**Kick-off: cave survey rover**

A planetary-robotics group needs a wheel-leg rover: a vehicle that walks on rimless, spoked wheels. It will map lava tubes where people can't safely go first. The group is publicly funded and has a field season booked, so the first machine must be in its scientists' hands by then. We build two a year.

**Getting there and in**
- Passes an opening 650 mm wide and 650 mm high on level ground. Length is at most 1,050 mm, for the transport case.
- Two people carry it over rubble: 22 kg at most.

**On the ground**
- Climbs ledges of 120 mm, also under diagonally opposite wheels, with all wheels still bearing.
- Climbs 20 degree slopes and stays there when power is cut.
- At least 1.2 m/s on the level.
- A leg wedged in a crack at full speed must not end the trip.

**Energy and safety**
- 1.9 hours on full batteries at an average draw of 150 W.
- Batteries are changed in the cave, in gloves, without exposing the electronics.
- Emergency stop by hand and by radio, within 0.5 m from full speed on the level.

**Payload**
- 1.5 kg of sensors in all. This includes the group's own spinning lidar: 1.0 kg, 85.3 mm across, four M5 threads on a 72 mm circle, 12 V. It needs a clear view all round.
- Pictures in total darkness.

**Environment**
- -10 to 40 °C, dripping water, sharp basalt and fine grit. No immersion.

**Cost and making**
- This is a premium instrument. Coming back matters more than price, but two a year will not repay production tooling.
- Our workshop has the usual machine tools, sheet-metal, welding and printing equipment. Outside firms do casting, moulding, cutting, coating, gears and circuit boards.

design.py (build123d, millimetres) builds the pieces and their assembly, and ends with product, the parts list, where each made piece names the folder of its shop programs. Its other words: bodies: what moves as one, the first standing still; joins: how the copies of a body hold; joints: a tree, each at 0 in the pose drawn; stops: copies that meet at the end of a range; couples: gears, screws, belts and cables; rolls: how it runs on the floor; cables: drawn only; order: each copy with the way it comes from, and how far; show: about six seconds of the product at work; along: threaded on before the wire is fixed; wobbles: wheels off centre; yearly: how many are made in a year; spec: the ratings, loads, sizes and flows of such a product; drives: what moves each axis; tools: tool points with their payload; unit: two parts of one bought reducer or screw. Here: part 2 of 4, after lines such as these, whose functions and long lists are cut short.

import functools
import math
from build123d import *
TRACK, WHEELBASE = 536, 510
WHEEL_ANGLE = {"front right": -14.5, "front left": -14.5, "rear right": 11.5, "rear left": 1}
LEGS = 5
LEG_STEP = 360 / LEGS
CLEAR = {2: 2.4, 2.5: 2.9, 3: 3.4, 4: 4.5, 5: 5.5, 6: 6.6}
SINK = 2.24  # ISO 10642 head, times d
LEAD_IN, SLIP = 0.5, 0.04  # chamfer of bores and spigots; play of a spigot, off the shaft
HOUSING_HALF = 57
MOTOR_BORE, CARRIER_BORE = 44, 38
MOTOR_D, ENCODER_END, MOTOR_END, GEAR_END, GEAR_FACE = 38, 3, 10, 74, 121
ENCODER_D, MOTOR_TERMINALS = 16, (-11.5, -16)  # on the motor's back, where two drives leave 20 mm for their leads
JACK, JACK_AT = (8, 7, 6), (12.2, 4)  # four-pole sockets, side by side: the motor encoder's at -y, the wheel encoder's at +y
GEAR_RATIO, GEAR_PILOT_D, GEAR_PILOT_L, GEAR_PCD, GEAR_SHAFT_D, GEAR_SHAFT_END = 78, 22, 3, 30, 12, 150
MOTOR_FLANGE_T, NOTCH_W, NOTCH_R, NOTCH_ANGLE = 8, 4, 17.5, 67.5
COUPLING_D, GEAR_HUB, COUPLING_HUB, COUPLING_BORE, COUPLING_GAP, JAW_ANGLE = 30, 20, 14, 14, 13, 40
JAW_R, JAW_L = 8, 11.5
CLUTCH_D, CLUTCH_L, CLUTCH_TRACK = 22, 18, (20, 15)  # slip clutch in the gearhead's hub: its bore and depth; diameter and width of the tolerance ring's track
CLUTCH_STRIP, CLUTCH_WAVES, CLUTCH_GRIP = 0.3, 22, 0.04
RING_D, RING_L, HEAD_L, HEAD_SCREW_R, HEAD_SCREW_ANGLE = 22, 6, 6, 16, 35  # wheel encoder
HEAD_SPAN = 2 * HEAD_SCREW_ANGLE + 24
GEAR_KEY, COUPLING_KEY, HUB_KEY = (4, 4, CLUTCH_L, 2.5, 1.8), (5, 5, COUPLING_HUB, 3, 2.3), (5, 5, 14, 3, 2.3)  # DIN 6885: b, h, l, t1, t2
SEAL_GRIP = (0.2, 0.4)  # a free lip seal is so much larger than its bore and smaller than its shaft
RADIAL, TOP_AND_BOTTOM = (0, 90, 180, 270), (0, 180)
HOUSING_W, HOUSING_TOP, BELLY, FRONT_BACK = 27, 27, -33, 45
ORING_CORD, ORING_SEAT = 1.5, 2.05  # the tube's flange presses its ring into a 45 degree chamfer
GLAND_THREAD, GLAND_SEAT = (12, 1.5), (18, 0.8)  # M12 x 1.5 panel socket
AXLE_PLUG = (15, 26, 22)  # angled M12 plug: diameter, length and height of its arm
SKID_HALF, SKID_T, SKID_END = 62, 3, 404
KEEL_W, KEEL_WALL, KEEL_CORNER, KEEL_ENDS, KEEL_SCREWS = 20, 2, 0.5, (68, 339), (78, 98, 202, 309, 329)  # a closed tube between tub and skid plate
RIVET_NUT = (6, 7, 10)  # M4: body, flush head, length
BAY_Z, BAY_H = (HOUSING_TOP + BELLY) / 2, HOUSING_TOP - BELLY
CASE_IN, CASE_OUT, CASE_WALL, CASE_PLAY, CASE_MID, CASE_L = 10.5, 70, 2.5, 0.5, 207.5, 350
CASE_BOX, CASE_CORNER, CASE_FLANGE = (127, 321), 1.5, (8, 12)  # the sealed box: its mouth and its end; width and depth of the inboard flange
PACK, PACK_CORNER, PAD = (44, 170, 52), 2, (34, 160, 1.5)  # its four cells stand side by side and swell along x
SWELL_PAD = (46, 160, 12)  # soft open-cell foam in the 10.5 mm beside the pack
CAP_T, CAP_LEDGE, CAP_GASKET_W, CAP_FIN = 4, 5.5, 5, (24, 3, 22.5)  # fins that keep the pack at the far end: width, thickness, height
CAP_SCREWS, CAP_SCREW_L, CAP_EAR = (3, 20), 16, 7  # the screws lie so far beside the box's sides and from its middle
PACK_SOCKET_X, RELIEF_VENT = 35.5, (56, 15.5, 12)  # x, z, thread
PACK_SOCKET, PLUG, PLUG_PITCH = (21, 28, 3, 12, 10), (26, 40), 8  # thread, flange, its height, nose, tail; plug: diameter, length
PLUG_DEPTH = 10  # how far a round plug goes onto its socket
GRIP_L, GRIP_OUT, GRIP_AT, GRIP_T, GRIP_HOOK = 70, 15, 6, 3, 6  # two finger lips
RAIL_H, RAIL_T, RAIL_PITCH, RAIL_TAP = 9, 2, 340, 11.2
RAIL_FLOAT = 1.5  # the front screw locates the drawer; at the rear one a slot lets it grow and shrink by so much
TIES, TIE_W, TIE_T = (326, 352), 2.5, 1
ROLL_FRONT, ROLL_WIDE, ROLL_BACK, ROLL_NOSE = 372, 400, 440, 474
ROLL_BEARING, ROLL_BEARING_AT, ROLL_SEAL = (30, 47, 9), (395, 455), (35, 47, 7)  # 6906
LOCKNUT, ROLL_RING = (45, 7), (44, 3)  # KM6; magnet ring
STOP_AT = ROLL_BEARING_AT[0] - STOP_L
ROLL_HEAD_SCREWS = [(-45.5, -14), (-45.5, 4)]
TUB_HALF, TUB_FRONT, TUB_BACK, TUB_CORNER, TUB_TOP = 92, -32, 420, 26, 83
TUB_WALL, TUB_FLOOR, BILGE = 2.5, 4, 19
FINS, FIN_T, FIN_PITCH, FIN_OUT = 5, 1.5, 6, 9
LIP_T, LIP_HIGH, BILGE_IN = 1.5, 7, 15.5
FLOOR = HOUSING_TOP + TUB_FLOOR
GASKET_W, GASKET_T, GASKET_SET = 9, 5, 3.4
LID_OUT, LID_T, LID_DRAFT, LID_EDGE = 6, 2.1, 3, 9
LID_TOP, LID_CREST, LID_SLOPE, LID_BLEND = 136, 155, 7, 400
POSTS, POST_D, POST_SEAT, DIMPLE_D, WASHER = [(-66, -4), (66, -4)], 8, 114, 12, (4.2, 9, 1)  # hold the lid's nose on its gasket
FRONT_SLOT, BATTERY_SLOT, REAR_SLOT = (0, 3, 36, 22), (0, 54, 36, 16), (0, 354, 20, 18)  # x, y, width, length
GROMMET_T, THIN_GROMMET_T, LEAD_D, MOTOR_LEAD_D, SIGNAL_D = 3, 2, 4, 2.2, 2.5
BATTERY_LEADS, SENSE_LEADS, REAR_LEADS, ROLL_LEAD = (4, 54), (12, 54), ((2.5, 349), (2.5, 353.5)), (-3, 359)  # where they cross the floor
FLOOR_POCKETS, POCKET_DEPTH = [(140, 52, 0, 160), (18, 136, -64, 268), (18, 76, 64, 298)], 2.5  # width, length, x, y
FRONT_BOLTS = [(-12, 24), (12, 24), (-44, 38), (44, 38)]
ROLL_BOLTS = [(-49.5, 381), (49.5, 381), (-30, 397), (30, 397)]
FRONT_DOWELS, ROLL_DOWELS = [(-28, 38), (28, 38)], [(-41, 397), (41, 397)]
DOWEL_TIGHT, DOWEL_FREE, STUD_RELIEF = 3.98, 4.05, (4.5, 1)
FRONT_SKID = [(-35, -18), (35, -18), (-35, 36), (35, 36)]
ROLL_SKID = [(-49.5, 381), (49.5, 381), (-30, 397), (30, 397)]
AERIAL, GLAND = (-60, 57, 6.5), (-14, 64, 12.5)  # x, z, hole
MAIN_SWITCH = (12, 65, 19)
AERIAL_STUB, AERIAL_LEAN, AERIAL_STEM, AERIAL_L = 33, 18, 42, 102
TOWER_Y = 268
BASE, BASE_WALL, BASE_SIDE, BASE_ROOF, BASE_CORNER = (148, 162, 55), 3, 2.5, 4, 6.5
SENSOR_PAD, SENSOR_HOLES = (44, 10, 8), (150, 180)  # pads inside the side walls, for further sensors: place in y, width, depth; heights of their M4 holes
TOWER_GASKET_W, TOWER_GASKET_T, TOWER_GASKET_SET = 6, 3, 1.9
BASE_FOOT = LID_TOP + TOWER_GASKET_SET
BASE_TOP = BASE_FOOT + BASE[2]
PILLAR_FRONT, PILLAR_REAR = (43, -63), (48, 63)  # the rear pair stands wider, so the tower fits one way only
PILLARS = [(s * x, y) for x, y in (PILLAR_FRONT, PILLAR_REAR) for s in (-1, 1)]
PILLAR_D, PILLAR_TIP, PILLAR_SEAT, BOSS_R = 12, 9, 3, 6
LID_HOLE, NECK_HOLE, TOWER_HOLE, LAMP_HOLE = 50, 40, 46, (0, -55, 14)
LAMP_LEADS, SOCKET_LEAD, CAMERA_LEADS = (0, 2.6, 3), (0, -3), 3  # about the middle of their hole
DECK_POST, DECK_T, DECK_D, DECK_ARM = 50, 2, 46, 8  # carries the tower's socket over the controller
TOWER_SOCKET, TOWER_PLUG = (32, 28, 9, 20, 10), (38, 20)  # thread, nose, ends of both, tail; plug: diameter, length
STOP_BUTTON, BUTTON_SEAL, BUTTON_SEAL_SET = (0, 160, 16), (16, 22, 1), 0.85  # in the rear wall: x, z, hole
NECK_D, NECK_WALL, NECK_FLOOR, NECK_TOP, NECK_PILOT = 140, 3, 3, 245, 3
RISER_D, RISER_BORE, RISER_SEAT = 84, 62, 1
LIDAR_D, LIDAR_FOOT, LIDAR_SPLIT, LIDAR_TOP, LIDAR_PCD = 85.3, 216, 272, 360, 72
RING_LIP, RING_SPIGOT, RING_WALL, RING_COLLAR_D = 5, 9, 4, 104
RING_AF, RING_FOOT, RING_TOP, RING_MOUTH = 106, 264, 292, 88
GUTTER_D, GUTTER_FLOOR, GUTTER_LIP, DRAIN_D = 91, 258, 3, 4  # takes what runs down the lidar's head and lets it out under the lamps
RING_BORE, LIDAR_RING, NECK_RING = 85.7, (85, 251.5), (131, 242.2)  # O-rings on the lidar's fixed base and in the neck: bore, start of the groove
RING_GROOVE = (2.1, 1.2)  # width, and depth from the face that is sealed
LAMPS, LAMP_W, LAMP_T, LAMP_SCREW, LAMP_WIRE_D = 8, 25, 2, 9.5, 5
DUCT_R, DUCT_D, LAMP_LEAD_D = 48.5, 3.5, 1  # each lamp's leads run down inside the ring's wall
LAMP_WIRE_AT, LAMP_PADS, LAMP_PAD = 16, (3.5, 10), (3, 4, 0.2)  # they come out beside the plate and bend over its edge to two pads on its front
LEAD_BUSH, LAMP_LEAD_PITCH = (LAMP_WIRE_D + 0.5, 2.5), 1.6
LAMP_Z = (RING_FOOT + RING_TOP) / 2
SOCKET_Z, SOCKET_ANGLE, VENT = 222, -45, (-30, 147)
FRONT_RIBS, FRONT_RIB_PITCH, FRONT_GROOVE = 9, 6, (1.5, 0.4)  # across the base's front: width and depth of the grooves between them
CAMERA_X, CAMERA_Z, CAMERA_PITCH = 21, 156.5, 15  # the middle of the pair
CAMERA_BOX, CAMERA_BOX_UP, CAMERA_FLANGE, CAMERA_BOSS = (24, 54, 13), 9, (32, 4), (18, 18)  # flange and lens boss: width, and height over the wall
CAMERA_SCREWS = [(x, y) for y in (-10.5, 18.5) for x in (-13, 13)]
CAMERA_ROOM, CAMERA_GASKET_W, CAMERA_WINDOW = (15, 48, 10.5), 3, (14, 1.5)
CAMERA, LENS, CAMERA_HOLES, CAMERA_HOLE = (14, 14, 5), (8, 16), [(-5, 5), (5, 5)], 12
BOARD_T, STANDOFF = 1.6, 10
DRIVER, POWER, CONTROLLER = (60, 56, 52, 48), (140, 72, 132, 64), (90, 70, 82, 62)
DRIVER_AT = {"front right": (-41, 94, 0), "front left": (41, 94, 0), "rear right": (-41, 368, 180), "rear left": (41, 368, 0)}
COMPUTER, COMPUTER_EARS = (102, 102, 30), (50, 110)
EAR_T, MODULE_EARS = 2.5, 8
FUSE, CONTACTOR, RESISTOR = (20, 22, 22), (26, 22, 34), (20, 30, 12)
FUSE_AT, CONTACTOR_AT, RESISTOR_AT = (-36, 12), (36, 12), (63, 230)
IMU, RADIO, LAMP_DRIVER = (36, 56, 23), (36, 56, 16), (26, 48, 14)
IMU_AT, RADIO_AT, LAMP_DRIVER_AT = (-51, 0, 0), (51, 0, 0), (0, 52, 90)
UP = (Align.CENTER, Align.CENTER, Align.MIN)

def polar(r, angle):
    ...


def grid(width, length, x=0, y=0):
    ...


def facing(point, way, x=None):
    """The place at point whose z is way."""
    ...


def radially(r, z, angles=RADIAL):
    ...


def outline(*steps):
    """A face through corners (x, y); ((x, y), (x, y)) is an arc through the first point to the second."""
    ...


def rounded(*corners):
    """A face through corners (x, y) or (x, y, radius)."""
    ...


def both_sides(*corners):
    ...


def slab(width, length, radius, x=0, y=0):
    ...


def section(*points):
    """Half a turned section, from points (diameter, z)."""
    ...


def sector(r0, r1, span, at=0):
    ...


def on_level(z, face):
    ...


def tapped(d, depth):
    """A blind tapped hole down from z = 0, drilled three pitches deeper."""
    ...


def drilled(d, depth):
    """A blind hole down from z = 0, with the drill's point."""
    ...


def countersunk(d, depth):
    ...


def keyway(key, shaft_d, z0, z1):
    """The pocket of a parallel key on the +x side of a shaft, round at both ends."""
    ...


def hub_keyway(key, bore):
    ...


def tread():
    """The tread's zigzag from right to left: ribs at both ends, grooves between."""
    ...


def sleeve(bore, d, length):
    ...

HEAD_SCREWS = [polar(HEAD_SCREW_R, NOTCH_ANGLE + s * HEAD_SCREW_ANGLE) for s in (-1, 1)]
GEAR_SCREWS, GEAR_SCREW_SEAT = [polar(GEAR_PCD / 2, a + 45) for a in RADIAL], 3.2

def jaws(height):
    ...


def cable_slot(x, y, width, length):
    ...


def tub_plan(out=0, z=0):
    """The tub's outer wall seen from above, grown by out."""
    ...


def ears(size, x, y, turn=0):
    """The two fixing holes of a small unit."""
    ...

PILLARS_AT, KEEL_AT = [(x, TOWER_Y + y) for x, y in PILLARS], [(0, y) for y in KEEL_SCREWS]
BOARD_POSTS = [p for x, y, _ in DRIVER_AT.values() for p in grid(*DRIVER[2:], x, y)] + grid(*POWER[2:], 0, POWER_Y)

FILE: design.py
FLOOR_SCREWS = grid(*COMPUTER_EARS, 0, TOWER_Y) + ears(FUSE, *FUSE_AT) + ears(CONTACTOR, *CONTACTOR_AT) + ears(RESISTOR, *RESISTOR_AT)


def make_tub():
    with BuildPart() as tub:
        extrude(tub_plan(-BILGE, HOUSING_TOP), BILGE, taper=-45)
        extrude(tub_plan(0, HOUSING_TOP + BILGE), TUB_TOP - HOUSING_TOP - BILGE)
        extrude(tub_plan(FIN_OUT, TUB_TOP), -FIN_T)
        for k in range(1, FINS):
            with BuildSketch(Plane.XY.offset(TUB_TOP - k * FIN_PITCH)):
                add(tub_plan(FIN_OUT))
                with Locations((0, TUB_BACK)):
                    Rectangle(4 * TUB_HALF, 2 * FIN_OUT, align=(Align.CENTER, Align.MIN), mode=Mode.SUBTRACT)
            extrude(amount=-FIN_T)
        extrude(tub_plan(LIP_T - TUB_WALL, TUB_TOP), LIP_HIGH)
        extrude(tub_plan(-TUB_WALL - BILGE_IN, FLOOR), BILGE_IN, taper=-45, mode=Mode.SUBTRACT)
        extrude(tub_plan(-TUB_WALL, FLOOR + BILGE_IN), TUB_TOP, mode=Mode.SUBTRACT)
        extrude([on_level(HOUSING_TOP, cable_slot(*slot)) for slot in (FRONT_SLOT, BATTERY_SLOT, REAR_SLOT)], TUB_FLOOR, mode=Mode.SUBTRACT)
        extrude([on_level(FLOOR, slab(width, length, 8.5, x, y)) for width, length, x, y in FLOOR_POCKETS], -POCKET_DEPTH, mode=Mode.SUBTRACT)
        for d, places in ((CLEAR[5], FRONT_BOLTS + ROLL_BOLTS), (DOWEL_FREE, FRONT_DOWELS + ROLL_DOWELS), (3, BOARD_POSTS + FLOOR_SCREWS)):
            with Locations(*((x, y, HOUSING_TOP) for x, y in places)):
                Hole(d / 2, TUB_FLOOR)
        with Locations(*(facing((x, y, HOUSING_TOP), (0, 0, -1)) for x, y in PILLARS_AT + POSTS)):
            add(countersunk(4, TUB_FLOOR), mode=Mode.SUBTRACT)
        with Locations(*((x, y, FLOOR) for x, y in KEEL_AT)):
            add(countersunk(4, TUB_FLOOR), mode=Mode.SUBTRACT)
        for x, z, d in (AERIAL, GLAND, MAIN_SWITCH):
            with Locations(facing((x, TUB_BACK, z), (0, 1, 0))):
                Hole(d / 2, TUB_WALL + 1)
    return tub.part


LID_RIM = TUB_TOP + GASKET_SET


def lid_body(inset=0, below=0):
    """The lid as a solid, its skin moved in by inset and carried on below the rim."""
    nose, dimple = TUB_FRONT - 20, DIMPLE_D / 2 + inset * math.tan(math.radians(45 / 2))
    crest = LID_CREST + inset * math.tan(math.radians(LID_SLOPE / 2))
    side = rounded((nose, 0), (TUB_BACK + 20, 0), (TUB_BACK + 20, LID_TOP - inset), (crest, LID_TOP - inset, LID_BLEND - inset),
                   (nose, LID_TOP - inset - (crest - nose) * math.tan(math.radians(LID_SLOPE))))
    with BuildPart() as body:
        extrude(tub_plan(LID_OUT - inset + below * math.tan(math.radians(LID_DRAFT)), LID_RIM - below), LID_TOP - TUB_TOP + below, taper=LID_DRAFT)
        extrude(Plane.YZ * side, 2 * TUB_HALF, both=True, mode=Mode.INTERSECT)
        roof = [edge for edge in body.edges() if edge.bounding_box().min.Z > LID_RIM + 10 and not (edge.length > TUB_HALF and TUB_FRONT + 20 < edge.center().Y < TUB_BACK - 20 and abs(edge.center().X) < 1)]
        fillet(roof, LID_EDGE - inset)
        with Locations(*((x, y, POST_SEAT - inset) for x, y in POSTS)):
            Cone(dimple, dimple + LID_EDGE, LID_EDGE, align=UP, mode=Mode.SUBTRACT)
    return body.part


def make_lid():
    with BuildPart() as lid:
        add(lid_body())
        add(lid_body(LID_T, 1), mode=Mode.SUBTRACT)
        with Locations((0, TOWER_Y, LID_TOP)):
            Hole(LID_HOLE / 2, 2 * LID_T)
            with Locations(*PILLARS):
                Hole(PILLAR_TIP / 2 + 0.25, 2 * LID_T)
        with Locations(*((x, y, POST_SEAT) for x, y in POSTS)):
            Hole(CLEAR[5] / 2, 2 * LID_T)
    return lid.part


POST_TOP, POST_TAPS = POST_SEAT - LID_T, (9.5, 6.5)
POST_SECTION = [(0, FLOOR), (POST_D - 0.6, FLOOR), (POST_D, FLOOR + 0.3), (POST_D, POST_TOP - 0.3), (POST_D - 0.6, POST_TOP), (0, POST_TOP)]


def make_lid_post():
    with BuildPart() as post:
        revolve(section(*POST_SECTION), Axis.Z)
        with Locations(facing((0, 0, FLOOR), (0, 0, -1))):
            add(tapped(4, POST_TAPS[0]), mode=Mode.SUBTRACT)
        with Locations((0, 0, POST_TOP)):
            add(tapped(4, POST_TAPS[1]), mode=Mode.SUBTRACT)
    return post.part


def make_lid_gasket():
    with BuildPart() as gasket:
        extrude(tub_plan(LIP_T - TUB_WALL + GASKET_W), GASKET_T)
        extrude(tub_plan(LIP_T - TUB_WALL), GASKET_T, mode=Mode.SUBTRACT)
    return gasket.part


SKID_SCREWS = FRONT_SKID + ROLL_SKID + KEEL_AT


def make_skid_plate():
    """It widens under the battery boxes"""
    flare, front, back = CASE_OUT - SKID_HALF, CAP_FRONT, CASE_BOX[1]
    plan = rounded(*both_sides((SKID_HALF, -HOUSING_W, 6), (SKID_HALF, front - flare, 6), (CASE_OUT, front, 6), (CASE_OUT, back, 6), (SKID_HALF, back + flare, 6), (SKID_HALF, SKID_END, 6)))
    with BuildPart() as plate:
        extrude(plan, SKID_T)
        with Locations(*(facing((x, y, 0), (0, 0, -1)) for x, y in SKID_SCREWS)):
            add(countersunk(4, SKID_T), mode=Mode.SUBTRACT)
    return plate.part


KEEL_NUTS = [facing((x, y, z), (0, 0, side)) for z, side in ((HOUSING_TOP, 1), (BELLY, -1)) for x, y in KEEL_AT]


def make_keel():
    """It takes the roll stop's torque from one axle to the other, and backs the skid plate between the drawers."""
    with BuildPart() as keel:
        with BuildSketch(Plane.XZ.offset(-KEEL_ENDS[0])):
            with Locations((0, BAY_Z)):
                RectangleRounded(KEEL_W, BAY_H, KEEL_CORNER)
                Rectangle(KEEL_W - 2 * KEEL_WALL, BAY_H - 2 * KEEL_WALL, mode=Mode.SUBTRACT)
        extrude(amount=KEEL_ENDS[0] - KEEL_ENDS[1])
        with Locations(*KEEL_NUTS):
            CounterSinkHole(RIVET_NUT[0] / 2, RIVET_NUT[1] / 2, KEEL_WALL, 90)
    return keel.part


CASE_H = BAY_H - 2 * CASE_PLAY
ROOM_IN, ROOM_OUT, ROOM_H = CASE_IN + CASE_WALL, CASE_OUT - CASE_WALL, CASE_H - 2 * CASE_WALL
PACK_X, PACK_END = ROOM_OUT - PACK[0] / 2, CASE_BOX[1] - CASE_WALL
CAP_BACK = CASE_BOX[0] - GASKET_SET
CAP_FRONT = CAP_BACK - CAP_T
CAP_FACE, CASE_MOUTH = Plane.XZ.offset(-CAP_FRONT), Plane.XZ.offset(-CASE_BOX[0])  # both look forward
CAP_SCREWS_AT = [(x, s * CAP_SCREWS[1]) for x in (CASE_IN + CAP_SCREWS[0], CASE_OUT + CAP_SCREWS[0]) for s in (-1, 1)]
PACK_SOCKET_AT, RELIEF_VENT_AT = CAP_FACE.location * Pos(PACK_SOCKET_X, 0), CAP_FACE.location * Pos(*RELIEF_VENT[:2])
RAIL_AT, RAIL_SCREWS = facing((CASE_OUT, CASE_MID, 0), (1, 0, 0), (0, 1, 0)), [(s * RAIL_PITCH / 2, 0) for s in (-1, 1)]


def case_section(inner, outer, high, corner=CASE_CORNER):
    """A section across the battery box, from one x to another."""
    return slab(outer - inner, high, corner, (inner + outer) / 2)


def case_outline(ears=False):
    """Round on the inboard side, which leads the drawer into its bay; at the joint, two ears stand out of the face."""
    half, r, x, z = CASE_H / 2, CAP_EAR / 2, CASE_OUT + CAP_SCREWS[0], CAP_SCREWS[1]
    ear = [(CASE_OUT, z - r), (x + r, z - r, r - 0.5), (x + r, z + r, r - 0.5), (CASE_OUT, z + r)] if ears else []
    side = [*ear, (CASE_OUT, half), (CASE_IN, half, CASE_CORNER + CASE_WALL)]
    return rounded(*side, *((c[0], -c[1], *c[2:]) for c in side[::-1]))


def drawer_face(root, side):
    """A shallow tray from the box to one end of the drawer: it closes the bay, laps over a housing and takes the rail's screw."""
    end = CASE_MID + side * CASE_L / 2
    with BuildPart() as face:
        with Locations((HOUSING_HALF, (root + end) / 2, 0)):
            Box(CASE_OUT - HOUSING_HALF, abs(end - root), CASE_H, align=(Align.MIN, Align.CENTER, Align.CENTER))
            with Locations((0, -side * CASE_WALL / 2)):
                Box(ROOM_OUT - HOUSING_HALF, abs(end - root) - CASE_WALL, ROOM_H, align=(Align.MIN, Align.CENTER, Align.CENTER), mode=Mode.SUBTRACT)
        with Locations(RAIL_AT * Pos(side * RAIL_PITCH / 2, 0)):
            Cylinder(RAIL_H / 2, CASE_OUT - HOUSING_HALF, align=(Align.CENTER, Align.CENTER, Align.MAX))
            Hole(CLEAR[4] / 2, CASE_OUT - HOUSING_HALF)
    return face.part


def tie_path(out=0):
    """Round the drawer's face and its rail."""
    back, high = HOUSING_HALF + TIE_T + 0.2 - out, CASE_H / 2 - TIE_T - 0.2 + out
    half = [(back, high), (CASE_OUT + out, high), (CASE_OUT + RAIL_T + out, RAIL_H / 2)]
    return Plane.XZ * outline(*half, *((x, -z) for x, z in half[::-1]))


def make_battery_case():
    """A box with a flat mouth, 49 mm clear, so that a pack swollen by a tenth still comes out."""
    top = GRIP_AT + GRIP_T
    lip = rounded((CASE_OUT, GRIP_AT), (CASE_OUT + GRIP_OUT, GRIP_AT, 2), (CASE_OUT + GRIP_OUT, top + GRIP_HOOK, 1), (CASE_OUT + GRIP_OUT - GRIP_T, top + GRIP_HOOK, 1),
                  (CASE_OUT + GRIP_OUT - GRIP_T, top, 2), (CASE_OUT, top))
    with BuildPart() as case:
        extrude(CASE_MOUTH * case_outline(), CASE_BOX[0] - CASE_BOX[1])
        extrude(CASE_MOUTH * case_outline(ears=True), -CASE_FLANGE[1])
        extrude(CASE_MOUTH * case_section(CASE_IN + CASE_FLANGE[0], ROOM_OUT, ROOM_H), -CASE_FLANGE[1], mode=Mode.SUBTRACT)
        extrude(Plane.XZ.offset(-PACK_END) * case_section(ROOM_IN, ROOM_OUT, ROOM_H), PACK_END - CASE_BOX[0] - CASE_FLANGE[1], mode=Mode.SUBTRACT)
        add(drawer_face(CASE_BOX[1], 1))
        with BuildSketch(RAIL_AT):
            with Locations((RAIL_PITCH / 2 - RAIL_FLOAT / 2, 0)):
                SlotCenterToCenter(RAIL_FLOAT, RAIL_H)
        extrude(amount=HOUSING_HALF - CASE_OUT)
        with BuildSketch(RAIL_AT):
            with Locations(RAIL_SCREWS[1]):
                SlotCenterToCenter(2 * RAIL_FLOAT, CLEAR[4])
        extrude(amount=HOUSING_HALF - CASE_OUT, mode=Mode.SUBTRACT)
        for turn in (0, 180):
            extrude(Plane.XZ.offset(-CASE_MID) * (Rot(turn, 0, 0) * lip), GRIP_L / 2, both=True)
        for y in TIES:
            with BuildSketch(Plane.XZ.offset(-y)):
                with Locations((CASE_OUT, 0)):
                    Rectangle(2 * CASE_OUT - 2 * HOUSING_HALF, CASE_H)
                add(Plane.XZ.to_local_coords(tie_path()), mode=Mode.SUBTRACT)
            extrude(amount=TIE_W / 2 + 0.25, both=True, mode=Mode.SUBTRACT)
        with Locations(CASE_MOUTH), Locations(*CAP_SCREWS_AT):
            Hole(2.3 / 2, CASE_FLANGE[1] - 1.5)
    return case.part


def make_battery_cap():
    """Four screws along the box, all outside the gasket, draw its ledge and ears onto the mouth; the foam then stands at two thirds of its thickness."""
    wide, thick, high = CAP_FIN
    with BuildPart() as cap:
        extrude(CAP_FACE * case_outline(ears=True), CAP_FRONT - CASE_BOX[0])
        with BuildSketch(CASE_MOUTH):
            with Locations((CASE_OUT, 0)):
                Rectangle(CASE_OUT - CASE_IN - CAP_LEDGE, CASE_H, align=(Align.MAX, Align.CENTER))
        extrude(amount=GASKET_SET, mode=Mode.SUBTRACT)
        extrude([Plane.XZ.offset(-CAP_BACK) * slab(wide, thick, 1, PACK_SOCKET_X, s * high) for s in (-1, 1)], CAP_BACK - PACK_END + PACK[1] + CASE_PLAY)
        add(drawer_face(CAP_FRONT, -1))
        with Locations(CAP_FACE), Locations(*CAP_SCREWS_AT):
            Hole(3.2 / 2, CASE_BOX[0] - CAP_FRONT)
        for place, thread in ((PACK_SOCKET_AT, PACK_SOCKET[0]), (RELIEF_VENT_AT, RELIEF_VENT[2])):
            with Locations(place):
                Hole(thread / 2 + 0.2, CAP_T)
    return cap.part


def make_battery_gasket():
    """Closed-cell EPDM foam. Its 1.6 mm of squeeze outlast the 0.25 mm that each sintered face may stray."""
    inner = CASE_IN + CAP_LEDGE
    with BuildPart() as gasket:
        extrude(case_section(inner, CASE_OUT, CASE_H, 0.5), GASKET_T)
        extrude(case_section(inner + CAP_GASKET_W, CASE_OUT - CAP_GASKET_W, CASE_H - 2 * CAP_GASKET_W, 0.5), GASKET_T, mode=Mode.SUBTRACT)
    return gasket.part


def make_battery_pad():
    with BuildPart() as pad:
        extrude(slab(*PAD[:2], 3), PAD[2])
    return pad.part


def make_swelling_pad():
    with BuildPart() as pad:
        extrude(slab(*SWELL_PAD[:2], 3), SWELL_PAD[2])
    return pad.part


def make_battery_rail():
    with BuildPart() as rail:
        extrude(slab(CASE_L, RAIL_H, 2), RAIL_T)
        with Locations(*RAIL_SCREWS):
            Hole(CLEAR[4] / 2, RAIL_T)
    return rail.part


# ---- Tower
PILLAR_TOP, PILLAR_TAPS = BASE_FOOT + PILLAR_SEAT, (9.5, 15)
PILLAR_SECTION = [(0, FLOOR), (PILLAR_D - 0.6, FLOOR), (PILLAR_D, FLOOR + 0.3), (PILLAR_D, LID_TOP - LID_T), (PILLAR_TIP - 0.1, LID_TOP - LID_T), (PILLAR_TIP - 0.1, PILLAR_TOP - LEAD_IN),
                  (PILLAR_TIP - 1.1, PILLAR_TOP), (0, PILLAR_TOP)]


def make_pillar():
    with BuildPart() as pillar:
        revolve(section(*PILLAR_SECTION), Axis.Z)
        with Locations(facing((0, 0, FLOOR), (0, 0, -1))):
            add(tapped(4, PILLAR_TAPS[0]), mode=Mode.SUBTRACT)
        with Locations((0, 0, PILLAR_TOP)):
            add(tapped(5, PILLAR_TAPS[1]), mode=Mode.SUBTRACT)
    return pillar.part


LIDAR_SCREWS = [polar(LIDAR_PCD / 2, a + 45) for a in RADIAL]
ROOF_SCREWS = ears(IMU, *IMU_AT) + ears(RADIO, *RADIO_AT) + ears(LAMP_DRIVER, *LAMP_DRIVER_AT)
BASE_FRONT = Plane.XZ.offset(BASE[1] / 2)
CAMERA_AT = BASE_FRONT.location * Pos(CAMERA_X, CAMERA_Z)
CAMERAS_AT = [Rot(0, 0, turn) * Pos(0, CAMERA_PITCH / 2) for turn in TOP_AND_BOTTOM]
STOP_BUTTON_AT = facing((STOP_BUTTON[0], BASE[1] / 2, STOP_BUTTON[1]), (0, 1, 0), (1, 0, 0))


def base_room():
    """The hollow of the tower base, with two bosses on each of its four walls."""
    x, y = BASE[0] / 2 - BASE_SIDE, BASE[1] / 2 - BASE_WALL
    front, rear = ([(x, s * y, BASE_CORNER), (bx + BOSS_R, s * y, BASE_CORNER), (bx + BOSS_R, by - s * BOSS_R, BOSS_R - 0.5), (bx - BOSS_R, by - s * BOSS_R, BOSS_R - 0.5), (bx - BOSS_R, s * y, BASE_CORNER)]
                   for (bx, by), s in ((PILLAR_FRONT, -1), (PILLAR_REAR, 1)))
    middle, wide, deep = SENSOR_PAD
    side = [corner for s in (-1, 1) for corner in ((x, s * middle - wide / 2, BASE_CORNER), (x - deep, s * middle - wide / 2, 1), (x - deep, s * middle + wide / 2, 1), (x, s * middle + wide / 2, BASE_CORNER))]
    return rounded(*both_sides(*front[::-1], *side, *rear))


def front_grooves():
    """(from x, to x, z) of each; they stop short of the seats of camera housing and vent plug."""
    edge, beside, grooves = BASE[0] / 2 - 3, CAMERA_FLANGE[0] / 2 + 2, []
    for k in range(FRONT_RIBS):
        height = VENT[1] + (k - 1) * FRONT_RIB_PITCH
        ends = [-edge, *((VENT[0] - 6, VENT[0] + 6) if height == VENT[1] else ()), CAMERA_X - beside, CAMERA_X + beside, edge]
        grooves += [(a, b, height) for a, b in zip(ends[::2], ends[1::2])]
    return grooves


def make_tower_gasket():
    with BuildPart() as gasket:
        extrude(slab(*BASE[:2], 1.5), TOWER_GASKET_T)
        extrude(slab(*(side - 2 * TOWER_GASKET_W for side in BASE[:2]), 3), TOWER_GASKET_T, mode=Mode.SUBTRACT)
    return gasket.part


def make_tower_base():
    with BuildPart() as base:
        extrude(on_level(BASE_FOOT, slab(*BASE[:2], 1.5)), BASE[2])
        extrude(on_level(BASE_FOOT, base_room()), BASE[2] - BASE_ROOF, mode=Mode.SUBTRACT)
        with Locations(*(facing((x, y, BASE_FOOT), (0, 0, -1)) for x, y in PILLARS)):
            CounterBoreHole(CLEAR[5] / 2, PILLAR_TIP / 2, PILLAR_SEAT, BASE[2])
        for d, places in ((TOWER_HOLE, [(0, 0)]), (LAMP_HOLE[2], [LAMP_HOLE[:2]]), (CLEAR[5], LIDAR_SCREWS), (3, ROOF_SCREWS)):
            with Locations(*((x, y, BASE_TOP) for x, y in places)):
                Hole(d / 2, BASE_ROOF)
        with BuildSketch(BASE_FRONT):
            for a, b, height in front_grooves():
                with Locations(((a + b) / 2, height)):
                    SlotOverall(b - a, FRONT_GROOVE[0])
        extrude(amount=-FRONT_GROOVE[1], mode=Mode.SUBTRACT)
        with Locations(BASE_FRONT), Locations(VENT):
            Hole(5 / 2, 2 * BASE_WALL)  # through the rounding beside the boss too
        with Locations(CAMERA_AT):
            Hole(CAMERA_HOLE / 2, BASE_WALL)
            with Locations(*CAMERA_SCREWS):
                Hole(2.5 / 2, 2 * BASE_WALL)
            with Locations(*CAMERAS_AT), Locations(*CAMERA_HOLES):
                Hole(2 / 2, BASE_WALL)
        with Locations(STOP_BUTTON_AT):
            Hole(STOP_BUTTON[2] / 2, BASE_WALL)
        with Locations(*(facing((s * BASE[0] / 2, t * SENSOR_PAD[0], h), (s, 0, 0)) for s in (-1, 1) for t in (-1, 1) for h in SENSOR_HOLES)):
            add(tapped(4, 6), mode=Mode.SUBTRACT)
    return base.part


NECK_BORE, RISER_FOOT = NECK_D - 2 * NECK_WALL, BASE_TOP + NECK_FLOOR - RISER_SEAT

NECK_SECTION = [(NECK_HOLE, BASE_TOP - NECK_PILOT), (TOWER_HOLE - 1, BASE_TOP - NECK_PILOT), (TOWER_HOLE - 0.1, BASE_TOP - NECK_PILOT + LEAD_IN), (TOWER_HOLE - 0.1, BASE_TOP), (NECK_D - 1, BASE_TOP),
                (NECK_D, BASE_TOP + LEAD_IN), (NECK_D, NECK_TOP - LEAD_IN), (NECK_D - 1, NECK_TOP), (NECK_BORE + 0.8, NECK_TOP), (NECK_BORE, NECK_TOP - 1.1), (NECK_BORE, BASE_TOP + NECK_FLOOR),
                (RISER_D, BASE_TOP + NECK_FLOOR), (RISER_D, RISER_FOOT), (NECK_HOLE, RISER_FOOT)]
RING_SCREW_Z = NECK_TOP - RING_SPIGOT / 2 - 0.5
SOCKET_AT = radially(NECK_D / 2, SOCKET_Z, [SOCKET_ANGLE])[0]


def make_tower_neck():
    with BuildPart() as neck:
        revolve(section(*NECK_SECTION), Axis.Z)
        for d, places in ((LAMP_HOLE[2], [LAMP_HOLE[:2]]), (CLEAR[5], LIDAR_SCREWS)):
            with Locations(*((x, y, BASE_TOP) for x, y in places)):
                Hole(d / 2, NECK_FLOOR)
        with Locations(*radially(NECK_D / 2, RING_SCREW_Z)):
            add(countersunk(3, NECK_WALL + 1), mode=Mode.SUBTRACT)
        with Locations(SOCKET_AT):
            Hole(12 / 2, NECK_WALL + 1)
    return neck.part


RISER_SECTION = [(RISER_BORE, RISER_FOOT), (RISER_D - 1, RISER_FOOT), (RISER_D - 0.1, RISER_FOOT + LEAD_IN), (RISER_D - 0.1, LIDAR_FOOT), (RISER_BORE, LIDAR_FOOT)]


def make_lidar_riser():
    with BuildPart() as riser:
        revolve(section(*RISER_SECTION), Axis.Z)
        with Locations(*((x, y, LIDAR_FOOT) for x, y in LIDAR_SCREWS)):
            Hole(CLEAR[5] / 2, LIDAR_FOOT - RISER_FOOT)
    return riser.part


RING_BLANK, RING_SKIRT, RING_ROOF = 116, NECK_BORE - 2 * RING_WALL, NECK_TOP + 2
RING_SECTION = [(RING_SKIRT, NECK_TOP - RING_SPIGOT), (NECK_BORE - 1, NECK_TOP - RING_SPIGOT), (NECK_BORE - 0.1, NECK_TOP - RING_SPIGOT + LEAD_IN), (NECK_BORE - 0.1, NECK_TOP), (NECK_D - 1, NECK_TOP),
                (NECK_D, NECK_TOP + LEAD_IN), (NECK_D, NECK_TOP + RING_LIP - 1), (NECK_D - 2, NECK_TOP + RING_LIP), (RING_COLLAR_D, NECK_TOP + RING_LIP), (RING_COLLAR_D, RING_FOOT), (RING_BLANK, RING_FOOT),
                (RING_BLANK, RING_TOP), (RING_MOUTH, RING_TOP), (RING_MOUTH, RING_TOP - GUTTER_LIP), (GUTTER_D, RING_TOP - GUTTER_LIP), (GUTTER_D, GUTTER_FLOOR), (RING_BORE, GUTTER_FLOOR),
                (RING_BORE, RING_ROOF + 1), (RING_BORE + 1, RING_ROOF), (RING_SKIRT, RING_ROOF)]
LAMP_ANGLES = [(k + 0.5) * 360 / LAMPS for k in range(LAMPS)]
LAMPS_AT = radially(RING_AF / 2, LAMP_Z, LAMP_ANGLES)
LAMP_SCREWS = [(s * LAMP_SCREW, s * LAMP_SCREW) for s in (-1, 1)]
LAMP_WIRES_AT, DUCT_TURN = [place * Pos(0, LAMP_WIRE_AT) for place in LAMPS_AT], math.degrees(math.asin(LAMP_WIRE_AT / DUCT_R))
LAMP_WIRE_L = RING_AF / 2 - polar(DUCT_R, DUCT_TURN)[0]
DUCTS_AT = [facing((*polar(DUCT_R, a - DUCT_TURN), RING_ROOF), (0, 0, -1)) for a in LAMP_ANGLES]
DRAINS_AT = radially(RING_COLLAR_D / 2, GUTTER_FLOOR + DRAIN_D / 2 + 0.2, LAMP_ANGLES[::2])
LIDAR_GROOVE_D, NECK_GROOVE_D = LIDAR_D + 2 * RING_GROOVE[1], NECK_BORE - 2 * RING_GROOVE[1]


def make_lamp_ring():
    with BuildPart() as ring:
        revolve(section(*RING_SECTION), Axis.Z)
        with BuildSketch(Plane.XY.offset(RING_FOOT)):
            Circle(RING_BLANK)
            RegularPolygon(RING_AF / 2, LAMPS, major_radius=False, mode=Mode.SUBTRACT)
        extrude(amount=RING_TOP - RING_FOOT, mode=Mode.SUBTRACT)
        for start, bore, d in ((LIDAR_RING[1], LIDAR_D, LIDAR_GROOVE_D), (NECK_RING[1], NECK_GROOVE_D, NECK_BORE)):
            revolve(Pos(0, 0, start) * section(*sleeve(bore, d, RING_GROOVE[0])), Axis.Z, mode=Mode.SUBTRACT)
        with Locations(*DRAINS_AT):
            Hole(DRAIN_D / 2, (RING_COLLAR_D - RING_MOUTH) / 2)
        with Locations(*DUCTS_AT):
            add(drilled(DUCT_D, LAMP_Z - RING_ROOF + 0.5), mode=Mode.SUBTRACT)
        with Locations(*LAMP_WIRES_AT):
            add(drilled(LAMP_WIRE_D, LAMP_WIRE_L), mode=Mode.SUBTRACT)
        with Locations(*LAMPS_AT), Locations(*LAMP_SCREWS):
            Hole(2.5 / 2, 10)
        with Locations(*radially(NECK_BORE / 2, RING_SCREW_Z)):
            Hole(3 / 2, RING_WALL + 1)
    return ring.part


def make_socket_deck():
    """Four narrow arms, between which a finger reaches the controller's plugs."""
    reach, angle = math.hypot(*CONTROLLER[2:]), math.degrees(math.atan2(CONTROLLER[3], CONTROLLER[2]))
    with BuildPart() as deck:
        with BuildSketch():
            Circle(DECK_D / 2)
            for s in (-1, 1):
                SlotCenterToCenter(reach, DECK_ARM, rotation=s * angle)
        extrude(amount=DECK_T)
        Hole(TOWER_SOCKET[0] / 2 + 0.2, DECK_T)
        with Locations(*grid(*CONTROLLER[2:])):
            Hole(CLEAR[3] / 2, DECK_T)
    return deck.part


CAMERA_GASKET = [side + 2 * CAMERA_GASKET_W for side in CAMERA_ROOM[:2]]


def make_camera_housing():
    """A sealed cover only: both cameras are screwed to the tower's wall under it. Its flanges bear on that wall, outside the gasket."""
    with BuildPart() as housing:
        extrude(slab(CAMERA_FLANGE[0], CAMERA_BOX[1], 2, 0, CAMERA_BOX_UP), CAMERA_FLANGE[1])
        extrude(slab(*CAMERA_BOX[:2], 2, 0, CAMERA_BOX_UP), CAMERA_BOX[2])
        with BuildSketch():
            SlotCenterToCenter(CAMERA_PITCH, CAMERA_BOSS[0], rotation=90)
        extrude(amount=CAMERA_BOSS[1])
        with Locations((0, CAMERA_BOX_UP)):
            Box(CAMERA_GASKET[0] + 0.4, CAMERA_BOX[1], TOWER_GASKET_SET, align=UP, mode=Mode.SUBTRACT)
        extrude(slab(*CAMERA_ROOM[:2], 0.5, 0, CAMERA_BOX_UP), CAMERA_ROOM[2], mode=Mode.SUBTRACT)
        for width, depth in ((LENS[0] + 2, CAMERA_BOSS[1]), (CAMERA_WINDOW[0] + 0.6, CAMERA_WINDOW[1])):
            with BuildSketch(Plane.XY.offset(CAMERA_BOSS[1])):
                SlotCenterToCenter(CAMERA_PITCH, width, rotation=90)
            extrude(amount=-depth, mode=Mode.SUBTRACT)
        with Locations(*((x, y, CAMERA_BOX[2]) for x, y in CAMERA_SCREWS)):
            CounterBoreHole(CLEAR[2.5] / 2, 5.4 / 2, CAMERA_BOX[2] - CAMERA_FLANGE[1], CAMERA_BOX[2])
    return housing.part


def make_camera_window():
    with BuildPart() as window:
        with BuildSketch():
            SlotCenterToCenter(CAMERA_PITCH, CAMERA_WINDOW[0], rotation=90)
        extrude(amount=CAMERA_WINDOW[1])
    return window.part


def make_camera_gasket():
    with BuildPart() as gasket:
        extrude(slab(*CAMERA_GASKET, 0.5), TOWER_GASKET_T)
        extrude(slab(*CAMERA_ROOM[:2], 0.5), TOWER_GASKET_T, mode=Mode.SUBTRACT)
    return gasket.part


# ---- Grommets: each fills a hole that a plug must pass and grips its leads. The knife cut from its edge to each lead is left out
def grommet(face, *leads, thick=GROMMET_T):
    with BuildPart() as part:
        extrude(face, thick)
        for x, y, d in leads:
            with Locations((x, y)):
                Hole(d / 2, thick)
    return part.part


def pair(x, y, d):
    return (-x, y, d), (x, y, d)


def make_battery_grommet():
    return grommet(cable_slot(*BATTERY_SLOT), *pair(*BATTERY_LEADS, LEAD_D), *pair(*SENSE_LEADS, SIGNAL_D))


def make_rear_grommet():
    return grommet(cable_slot(*REAR_SLOT), *(hole for place in REAR_LEADS for hole in pair(*place, MOTOR_LEAD_D)), (*ROLL_LEAD, SIGNAL_D))


def make_lamp_grommet():
    return grommet(Face(Wire.make_circle(LAMP_HOLE[2] / 2 - SLIP)), LAMP_LEADS, (*SOCKET_LEAD, SIGNAL_D))


def make_camera_grommet():
    return grommet(Face(Wire.make_circle(CAMERA_HOLE / 2 - SLIP)), *pair(CAMERA_LEADS, 0, SIGNAL_D), thick=THIN_GROMMET_T)


# ---- Circuit boards
def circuit_board(size):
    with BuildPart() as board:
        extrude(slab(*size[:2], 2), BOARD_T)
        with Locations(*grid(*size[2:])):
            Hole(3.2 / 2, BOARD_T)
    return board.part


def make_driver_board():
    return circuit_board(DRIVER)


def make_power_board():
    return circuit_board(POWER)


def make_controller_board():
    return circuit_board(CONTROLLER)


# ---- Bought parts
def turned(*points):
    with BuildPart() as part:
        revolve(section(*points), Axis.Z)
    return part.part


def hexagon(af, z=0):
    return on_level(z, outline(*(polar(af / math.sqrt(3), 60 * k) for k in range(6))))


def screw(kind, d, length):
    """A socket screw: ISO 4762 cap, ISO 7380 button, ISO 10642 countersunk or ISO 4026 set screw."""
    cap, button = {2: 3.8, 2.5: 4.5, 3: 5.5, 4: 7, 5: 8.5, 6: 10}[d], 1.9 * d
    head, top, key = {"ISO4762": ([(d, 0), (cap, 0), (cap, 0.9 * d), (cap - 0.2 * d, d)], d, 0.8 * d),
                      "ISO7380": ([(d, 0), (button, 0), (button, 0.08 * d), (0.85 * button, 0.28 * d), (0.45 * button, 0.55 * d)], 0.55 * d, 0.62 * d),
                      "ISO10642": ([(d, (d - SINK * d) / 2), (SINK * d, 0)], 0, 0.62 * d), "ISO4026": ([(d, 0)], 0, 0.5 * d)}[kind]
    with BuildPart() as part:
        revolve(section((0, -length), (0.77 * d, -length), (d, 0.12 * d - length), *head, (0, top)), Axis.Z)
        extrude(hexagon(key, top), -0.4 * d, mode=Mode.SUBTRACT)
    return part.part


def nut(d, af, high, collar=0):
    with BuildPart() as part:
        extrude(hexagon(af), high)
        if collar:
            Cylinder(af / 2 - 0.2, high + collar, align=UP)
        Hole(d / 2, high + collar)
    return part.part


def ring(bore, d, length):
    return turned(*sleeve(bore, d, length))


def bearing_ring(size, outer):
    split = size[0] + 0.32 * (size[1] - size[0])
    return ring(split + 0.4, size[1], size[2]) if outer else ring(size[0], split, size[2])


def circlip(bore, d, thick):
    with BuildPart() as part:
        extrude(sector(bore / 2, d / 2, 325), thick)
    return part.part


def lip_seal(shaft, d, wide):
    outside, lip = d + SEAL_GRIP[0], shaft - SEAL_GRIP[1]
    return turned((outside, 0), (outside, wide), (shaft + 2, wide), (lip, wide / 2), (lip, wide / 2 - 1), (shaft + 3, wide / 2 - 1), (shaft + 4, wide - 1.5), (d - 3, wide - 1.5), (d - 3, 0))


def o_ring(bore):
    with BuildPart() as part:
        Torus((bore + ORING_CORD) / 2, ORING_CORD / 2)
    return part.part


def parallel_key(key, shaft_d):
    with BuildPart() as part:
        extrude(keyway(key, shaft_d, 0, key[2]), key[1])
    return part.part


def square_key(size, shaft_d):
    """Form B, with square ends: it bears over its whole length."""
    b, h, length, depth, _ = size
    with BuildPart() as key:
        with Locations((shaft_d / 2 - depth + h / 2, 0)):
            Box(h, b, length, align=UP)
    return key.part


JACK_Z = MOTOR_END - JACK[2] / 2


def make_encoder_socket():
    with BuildPart() as socket:
        Box(*JACK)
        Box(JACK[0], JACK[1] - 1.6, JACK[2] - 2, align=(Align.MIN, Align.CENTER, Align.CENTER), mode=Mode.SUBTRACT)
    return socket.part


def make_gearmotor_case():
    with BuildPart() as case:
        revolve(section((0, ENCODER_END), (ENCODER_D, ENCODER_END), (ENCODER_D, MOTOR_END), (MOTOR_D - 1, MOTOR_END), (MOTOR_D, MOTOR_END + 0.5), (MOTOR_D, GEAR_END - 0.5), (MOTOR_D - 1, GEAR_END),
                        (MOTOR_D, GEAR_END + 0.5), (MOTOR_D, GEAR_FACE), (GEAR_PILOT_D - SLIP, GEAR_FACE), (GEAR_PILOT_D - SLIP, GEAR_FACE + GEAR_PILOT_L), (GEAR_SHAFT_D + 0.1, GEAR_FACE + GEAR_PILOT_L),
                        (GEAR_SHAFT_D + 0.1, 112), (32, 112), (32, 78), (6.1, 78), (6.1, 68), (25, 68), (25, 14), (6.1, 14), (6.1, 5), (0, 5)), Axis.Z)
        with Locations((JACK_AT[0], -JACK_AT[1], JACK_Z)):
            add(make_encoder_socket())
        with Locations(*((x, y, GEAR_FACE) for x, y in GEAR_SCREWS)):
            Hole(3 / 2, 7)
    return case.part


def make_gearmotor_rotor():
    return turned((0, 5.1), (6, 5.1), (6, 15), (12, 15), (12, 22), (24, 22), (24, 67), (6, 67), (6, 78.1), (9, 78.1), (9, 86), (0, 86))


def make_gearmotor_output():
    with BuildPart() as output:
        revolve(section((0, 86.5), (10, 86.5), (10, 79), (31.5, 79), (31.5, 111.9), (GEAR_SHAFT_D - 0.02, 111.9), (GEAR_SHAFT_D - 0.02, GEAR_SHAFT_END), (0, GEAR_SHAFT_END)), Axis.Z)
        extrude(keyway(GEAR_KEY, GEAR_SHAFT_D, GEAR_SHAFT_END - GEAR_HUB - GEAR_KEY[0] / 2, GEAR_SHAFT_END + GEAR_KEY[0]), GEAR_KEY[1], mode=Mode.SUBTRACT)
    return output.part


SET_SCREW_AT = radially(COUPLING_BORE / 2 + 8, COUPLING_HUB / 2, [90])[0]


def make_coupling_hub():
    with BuildPart() as hub:
        Cylinder(COUPLING_D / 2, COUPLING_HUB, align=UP)
        Hole(COUPLING_BORE / 2, COUPLING_HUB)
        extrude(jaws(COUPLING_HUB), JAW_L)
        extrude(hub_keyway(COUPLING_KEY, COUPLING_BORE), COUPLING_HUB, mode=Mode.SUBTRACT)
        with Locations(SET_SCREW_AT):
            Hole(4 / 2, 10)
    return hub.part


def make_tolerance_ring():
    """A split strip of spring steel whose waves press outward; they are drawn full and as they sit"""
    inside, wide, step = CLUTCH_TRACK[0] / 2 - CLUTCH_GRIP / 4, CLUTCH_TRACK[1] - 0.2, 360 / CLUTCH_WAVES
    with BuildPart() as part:
        extrude(sector(inside, inside + CLUTCH_STRIP, 360 - step / 4), wide / 2, both=True)
        with BuildSketch():
            with PolarLocations(0, CLUTCH_WAVES, step / 2):
                add(sector(inside + CLUTCH_STRIP / 2, (CLUTCH_D + CLUTCH_GRIP) / 2, step / 2))
        extrude(amount=wide / 2 - 1.5, both=True)
    return part.part


def make_coupling_spider():
    with BuildPart() as spider:
        extrude([sector(7, COUPLING_D / 2, 90 - JAW_ANGLE, a + 45) for a in RADIAL], COUPLING_GAP)
        Cylinder(7.8, COUPLING_GAP, align=UP)
        Hole(4.5, COUPLING_GAP)
    return spider.part


def make_wheel_encoder():
    with BuildPart() as head:
        extrude(sector(RING_D / 2 + 0.6, CARRIER_BORE / 2 - 0.2, HEAD_SPAN, NOTCH_ANGLE), HEAD_L)
        with Locations(*HEAD_SCREWS):
            Hole(CLEAR[2] / 2, HEAD_L)
    return head.part


def make_locknut():
    with BuildPart() as locknut:
        revolve(section((ROLL_BEARING[0], 0), (LOCKNUT[0], 0), (LOCKNUT[0], 5), (38, LOCKNUT[1]), (ROLL_BEARING[0], LOCKNUT[1])), Axis.Z)
        with PolarLocations(LOCKNUT[0] / 2, 4, 45):
            Box(4, 5, 2 * LOCKNUT[1], mode=Mode.SUBTRACT)
    return locknut.part


def make_roll_encoder():
    reach = ROLL_RING[0] / 2 + 1
    with BuildPart() as head:
        with Locations((-reach, ROLL_FRONT - 3, 0)):
            Box(14, STOP_AT - ROLL_FRONT + 2, 12, align=(Align.MAX, Align.MIN, Align.CENTER))
        with Locations((-reach - 10, ROLL_FRONT - 3, -5)):
            Box(15.5, 3, 26, align=(Align.MAX, Align.MIN, Align.CENTER))
        with Locations(*(facing((x, ROLL_FRONT, z), (0, -1, 0)) for x, z in ROLL_HEAD_SCREWS)):
            Hole(CLEAR[3] / 2, 3)
    return head.part


def block(size, edge=2):
    with BuildPart() as part:
        extrude(slab(*size[:2], edge), size[2])
    return part.part


def make_battery_socket():
    thread, flange, high, nose, tail = PACK_SOCKET
    return turned((0, -CAP_T - tail), (thread, -CAP_T - tail), (thread, 0), (flange, 0), (flange, high), (thread, high), (thread, high + nose), (0, high + nose))


def screwed_plug(size, bore, depth=PLUG_DEPTH):
    """A round plug whose coupling ring screws onto its socket's nose."""
    d, length = size
    return turned((bore, 0), (d, 0), (d, depth + 2), (d - 4, depth + 4), (d - 4, length), (0, length), (0, depth), (bore, depth))


def make_battery_pack():
    with BuildPart() as pack:
        extrude(Plane.XZ * slab(PACK[0], PACK[2], PACK_CORNER), PACK[1] / 2, both=True)
    return pack.part


def make_relief_vent():
    """Its membrane breathes, and its lid lifts off the 8 mm bore at 0.1 bar."""
    thread, length = RELIEF_VENT[2], 2 * CAP_T
    with BuildPart() as vent:
        revolve(section((8, -length), (thread, -length), (thread, 0), (15, 0), (15, 7), (13, 8), (0, 8), (0, 6), (8, 6)), Axis.Z)
        extrude(hexagon(15), 3)
        Cylinder(8 / 2, 2 * 6, mode=Mode.SUBTRACT)
    return vent.part


def make_cable_tie():
    with BuildPart() as tie:
        extrude(tie_path(TIE_T), TIE_W / 2, both=True)
        extrude(tie_path(), TIE_W / 2, both=True, mode=Mode.SUBTRACT)
    return tie.part


def make_rivet_nut():
    """As it goes in: the bulge that setting raises behind the wall is left out"""
    body, head, length = RIVET_NUT
    return turned((4, 0), (head, 0), (body, (body - head) / 2), (body, -length), (4, -length))


def make_tapping_screw():
    with BuildPart() as part:
        revolve(section((0, -CAP_SCREW_L), (0.6, -CAP_SCREW_L), (2.9, 2.3 - CAP_SCREW_L), (2.9, 0), (5.5, 0), (5.5, 1.4), (3.6, 2.4), (0, 2.4)), Axis.Z)
        extrude(hexagon(2, 2.4), -1.2, mode=Mode.SUBTRACT)
    return part.part


def make_tower_socket():
    thread, nose, shoulder, top, tail = TOWER_SOCKET
    return turned((0, -tail), (nose, -tail), (nose, -2), (thread + 6, -2), (thread + 6, 0), (thread, 0), (thread, shoulder), (nose, shoulder), (nose, top), (0, top))


def make_axle_socket():
    with BuildPart() as socket:
        revolve(section((0, -8), (GLAND_THREAD[0], -8), (GLAND_THREAD[0], 13), (0, 13)), Axis.Z)
        extrude(hexagon(15), 3)
    return socket.part


def make_axle_plug():
    d, arm, height = AXLE_PLUG
    with BuildPart() as plug:
        revolve(section((GLAND_THREAD[0], 4), (d, 4), (d, height + 5), (d - 4, height + 7), (0, height + 7), (0, 13), (GLAND_THREAD[0], 13)), Axis.Z)
        with Locations(facing((0, 0, height), (1, 0, 0))):
            Cylinder(d / 2 - 2.5, arm, align=UP)
    return plug.part


def eared_unit(size):
    with BuildPart() as unit:
        extrude(slab(*size[:2], 2), size[2])
        extrude(slab(12, size[1] + 2 * MODULE_EARS, 3), EAR_T)
        with Locations(*ears(size, 0, 0)):
            Hole(CLEAR[3] / 2, EAR_T)
    return unit.part


def make_computer():
    with BuildPart() as computer:
        extrude(slab(*COMPUTER[:2], 4), COMPUTER[2])
        extrude(slab(COMPUTER_EARS[0] + 12, COMPUTER_EARS[1] + 8, 3), EAR_T)
        with Locations(*grid(*COMPUTER_EARS)):
            Hole(CLEAR[3] / 2, EAR_T)
        with Locations(*((x, y, COMPUTER[2]) for x, y in grid(*CONTROLLER[2:]))):
            Hole(3 / 2, 6)
    return computer.part


STUD, DECK_STUD = 4, 6


def standoff(length, stud):
    with BuildPart() as part:
        extrude(hexagon(5.5), length)
        Cylinder(3 / 2, 2 * stud)
        with Locations((0, 0, length)):
            Hole(3 / 2, 6)
    return part.part


def make_cable_gland():
    with BuildPart() as gland:
        revolve(section((0, -8), (12, -8), (12, 5.5), (16.7, 5.5), (16.7, 16), (15.9, 17), (12, 22), (0, 22)), Axis.Z)
        extrude(hexagon(15), 3.5)
        Hole(6 / 2, 30)
    return gland.part


def make_aerial():
    with BuildPart() as aerial:
        revolve(section((0, -10), (6.35, -10), (6.35, 0), (10, 0), (10, 3), (8, 3), (8, AERIAL_STUB), (0, AERIAL_STUB)), Axis.Z)
        with Locations(Location((0, 0, AERIAL_STUB), (AERIAL_LEAN - 90, 0, 0))):
            add(turned((0, -8), (7, -8), (9, -6), (9, 6), (7, 8), (7, AERIAL_STEM), (12, AERIAL_STEM + 4), (12, AERIAL_L - 2), (9, AERIAL_L), (0, AERIAL_L)))
    return aerial.part


def make_main_switch():
    with BuildPart() as switch:
        revolve(section((0, -26), (17, -26), (17, -12), (19, -12), (19, 0), (24, 0), (24, 3), (14, 6), (0, 6)), Axis.Z)
        extrude(slab(22, 6, 2), 18)
    return switch.part


def make_stop_button():
    return turned((0, -36), (15, -36), (15, -12), (16, -12), (16, 0), (22, 0), (22, 5), (14, 5), (14, 12), (30, 13), (30, 18), (22, 21), (0, 22))


def make_lidar_base():
    with BuildPart() as base:
        revolve(section((0, LIDAR_FOOT), (LIDAR_D, LIDAR_FOOT), (LIDAR_D, LIDAR_SPLIT - 1), (30.1, LIDAR_SPLIT - 1), (30.1, LIDAR_SPLIT - 20), (0, LIDAR_SPLIT - 20)), Axis.Z)
        with Locations(*((x, y, LIDAR_FOOT) for x, y in LIDAR_SCREWS)):
            Hole(5 / 2, 10)
    return base.part


def make_lidar_head():
    with BuildPart() as head:
        revolve(section((0, LIDAR_SPLIT - 19.9), (30, LIDAR_SPLIT - 19.9), (30, LIDAR_SPLIT), (LIDAR_D, LIDAR_SPLIT), (LIDAR_D, LIDAR_TOP - 2), (LIDAR_D - 4, LIDAR_TOP), (0, LIDAR_TOP)), Axis.Z)
        extrude(Plane.YZ.offset(LIDAR_D / 2 - 8) * slab(60, 46, 4, 0, (RING_TOP + LIDAR_TOP) / 2), 8, mode=Mode.SUBTRACT)  # optical window
    return head.part


def make_led_panel():
    with BuildPart() as panel:
        extrude(slab(LAMP_W, LAMP_W, 2), LAMP_T)
        extrude(slab(15, 15, 3.5), LAMP_T + 1)
        extrude(on_level(LAMP_T + 1, slab(12, 12, 2)), -0.4, mode=Mode.SUBTRACT)
        with Locations(*((s * LAMP_PADS[0], LAMP_PADS[1], LAMP_T) for s in (-1, 1))):
            Box(*LAMP_PAD, align=UP)
        with Locations(*grid(2 * LAMP_SCREW, 2 * LAMP_SCREW)):
            Hole(CLEAR[2.5] / 2, LAMP_T)
    return panel.part


def make_lead_grommet():
    d, length = LEAD_BUSH
    return grommet(Face(Wire.make_circle(d / 2)), *((0, s * LAMP_LEAD_PITCH / 2, LAMP_LEAD_D) for s in (-1, 1)), thick=length)


def make_camera():
    with BuildPart() as camera:
        Box(*CAMERA, align=UP)
        Cylinder(LENS[0] / 2, LENS[1], align=UP)
        with Locations(*CAMERA_HOLES):
            Hole(2.2 / 2, CAMERA[2])
    return camera.part


def axle_height(angle):
    return max(x * math.sin(a) - y * math.cos(a) for k in range(LEGS) for a in [math.radians(angle + k * LEG_STEP)] for x, y in tread())


BODY_PITCH = 0
for _ in range(4):
    HEIGHT = {corner: axle_height(angle + BODY_PITCH) for corner, angle in WHEEL_ANGLE.items()}
    BODY_PITCH = math.degrees(math.asin(((HEIGHT["rear right"] + HEIGHT["rear left"]) / 2 - HEIGHT["front right"]) / WHEELBASE))
BODY_ROLL = math.degrees(math.asin((HEIGHT["rear right"] - HEIGHT["rear left"]) / TRACK))
ROVER = Location((0, 0, HEIGHT["front right"]), (BODY_PITCH, 0, 0))
REAR = ROVER * Location((0, WHEELBASE, 0), (0, BODY_ROLL, 0))
TOWER = ROVER * Pos(0, TOWER_Y, 0)
ALONG_Y = facing((0, 0, 0), (0, 1, 0), (-1, 0, 0))
ROLL_FIXED, ROLL_TURNING = ROVER * ALONG_Y, REAR * Pos(0, -WHEELBASE, 0) * ALONG_Y
FLIP = Rot(180, 0, 0)
SIDE = {corner: -1 if "right" in corner else 1 for corner in WHEEL_ANGLE}
AXLE = {corner: ("chassis", ROVER, (0, 0, 1)) if "front" in corner else ("rear axle", REAR, (0, 1, 0)) for corner in WHEEL_ANGLE}
DRIVE = {corner: frame * facing((0, 0, 0), (SIDE[corner], 0, 0), leads) for corner, (_, frame, leads) in AXLE.items()}
WHEEL = {corner: AXLE[corner][1] * Rot(angle - LEG_STEP, 0, 0) * facing((0, 0, 0), (SIDE[corner], 0, 0), (0, SIDE[corner], 0)) for corner, angle in WHEEL_ANGLE.items()}
BOARD_Z, CONTROLLER_Z = FLOOR + STANDOFF, FLOOR + COMPUTER[2] + STANDOFF
DECK_Z = CONTROLLER_Z + BOARD_T + DECK_POST
TOWER_PLUG_Z, PACK_PLUG_Z = DECK_Z + TOWER_SOCKET[3] - PLUG_DEPTH, PACK_SOCKET[2] + PACK_SOCKET[3] - PLUG_DEPTH
BAY = {s: Location((0, 0, BAY_Z), (0, 90 - 90 * s, 0)) for s in (1, -1)}
DRIVER_PLACE = {corner: Location((x, y, BOARD_Z), (0, 0, turn)) for corner, (x, y, turn) in DRIVER_AT.items()}

# ---- Where each copy lies, on which body, and how it goes in
PLACES, BODIES, JOINS, ORDER, NAMED = {}, {"chassis": []}, [], [], {}


def spot(frame, *point):
    return [round(v, 3) for v in (frame * Pos(*point)).position]


def way(frame, *direction):
    return [round(v, 6) for v in ((frame * Pos(*direction)).position - frame.position).normalized()]


def z(height):
    return Pos(0, 0, height)


def copy(piece, body, place):
    PLACES.setdefault(piece, []).append(place)
    name = f"{piece}-{len(PLACES[piece])}"
    BODIES.setdefault(body, []).append(name)
    return name


def put(steps, names, frame=None, direction=(0, 0, 1), travel=30):
    steps.append({"put": names, "from": way(frame, *direction), "travel": travel} if frame else {"put": names})
    return names[0]


def fit(steps, piece, body, place, direction=(0, 0, 1), travel=30):
    """One copy, brought in along a direction of its own frame; the first of a group is just laid down."""
    return put(steps, [copy(piece, body, place)], place if any("put" in s for s in steps) else None, direction, travel)


def fit_all(steps, piece, body, places, travel=30):
    """Copies that go in side by side, each along its z."""
    names = [copy(piece, body, place) for place in places]
    put(steps, names, places[0], travel=travel)
    return names


def group(steps, name, inner, frame=None, direction=(0, 0, 1), travel=30):
    steps.append({"group": name, "steps": inner})
    put(steps, ["@" + name], frame, direction, travel)


def at(frame, points, height):
    return [frame * Pos(x, y, height) for x, y in points]


def fit_bearing(steps, name, inner_body, outer_body, place, side, travel):
    rings = [copy(name + " inner ring", inner_body, place), copy(name + " outer ring", outer_body, place)]
    put(steps, rings, place, (0, 0, side), travel)
    return rings


def build_clutch(body, place):
    """Pressed together and tried on the bench."""
    steps = []
    track = fit(steps, "Slip sleeve", body, place)
    strip = fit(steps, "Tolerance ring", body, place * z(CLUTCH_L / 2), travel=20)
    JOINS.extend([[strip, track, "press"], [fit(steps, "Gearhead hub", body, place, travel=25), strip, "press"]])
    return track, steps
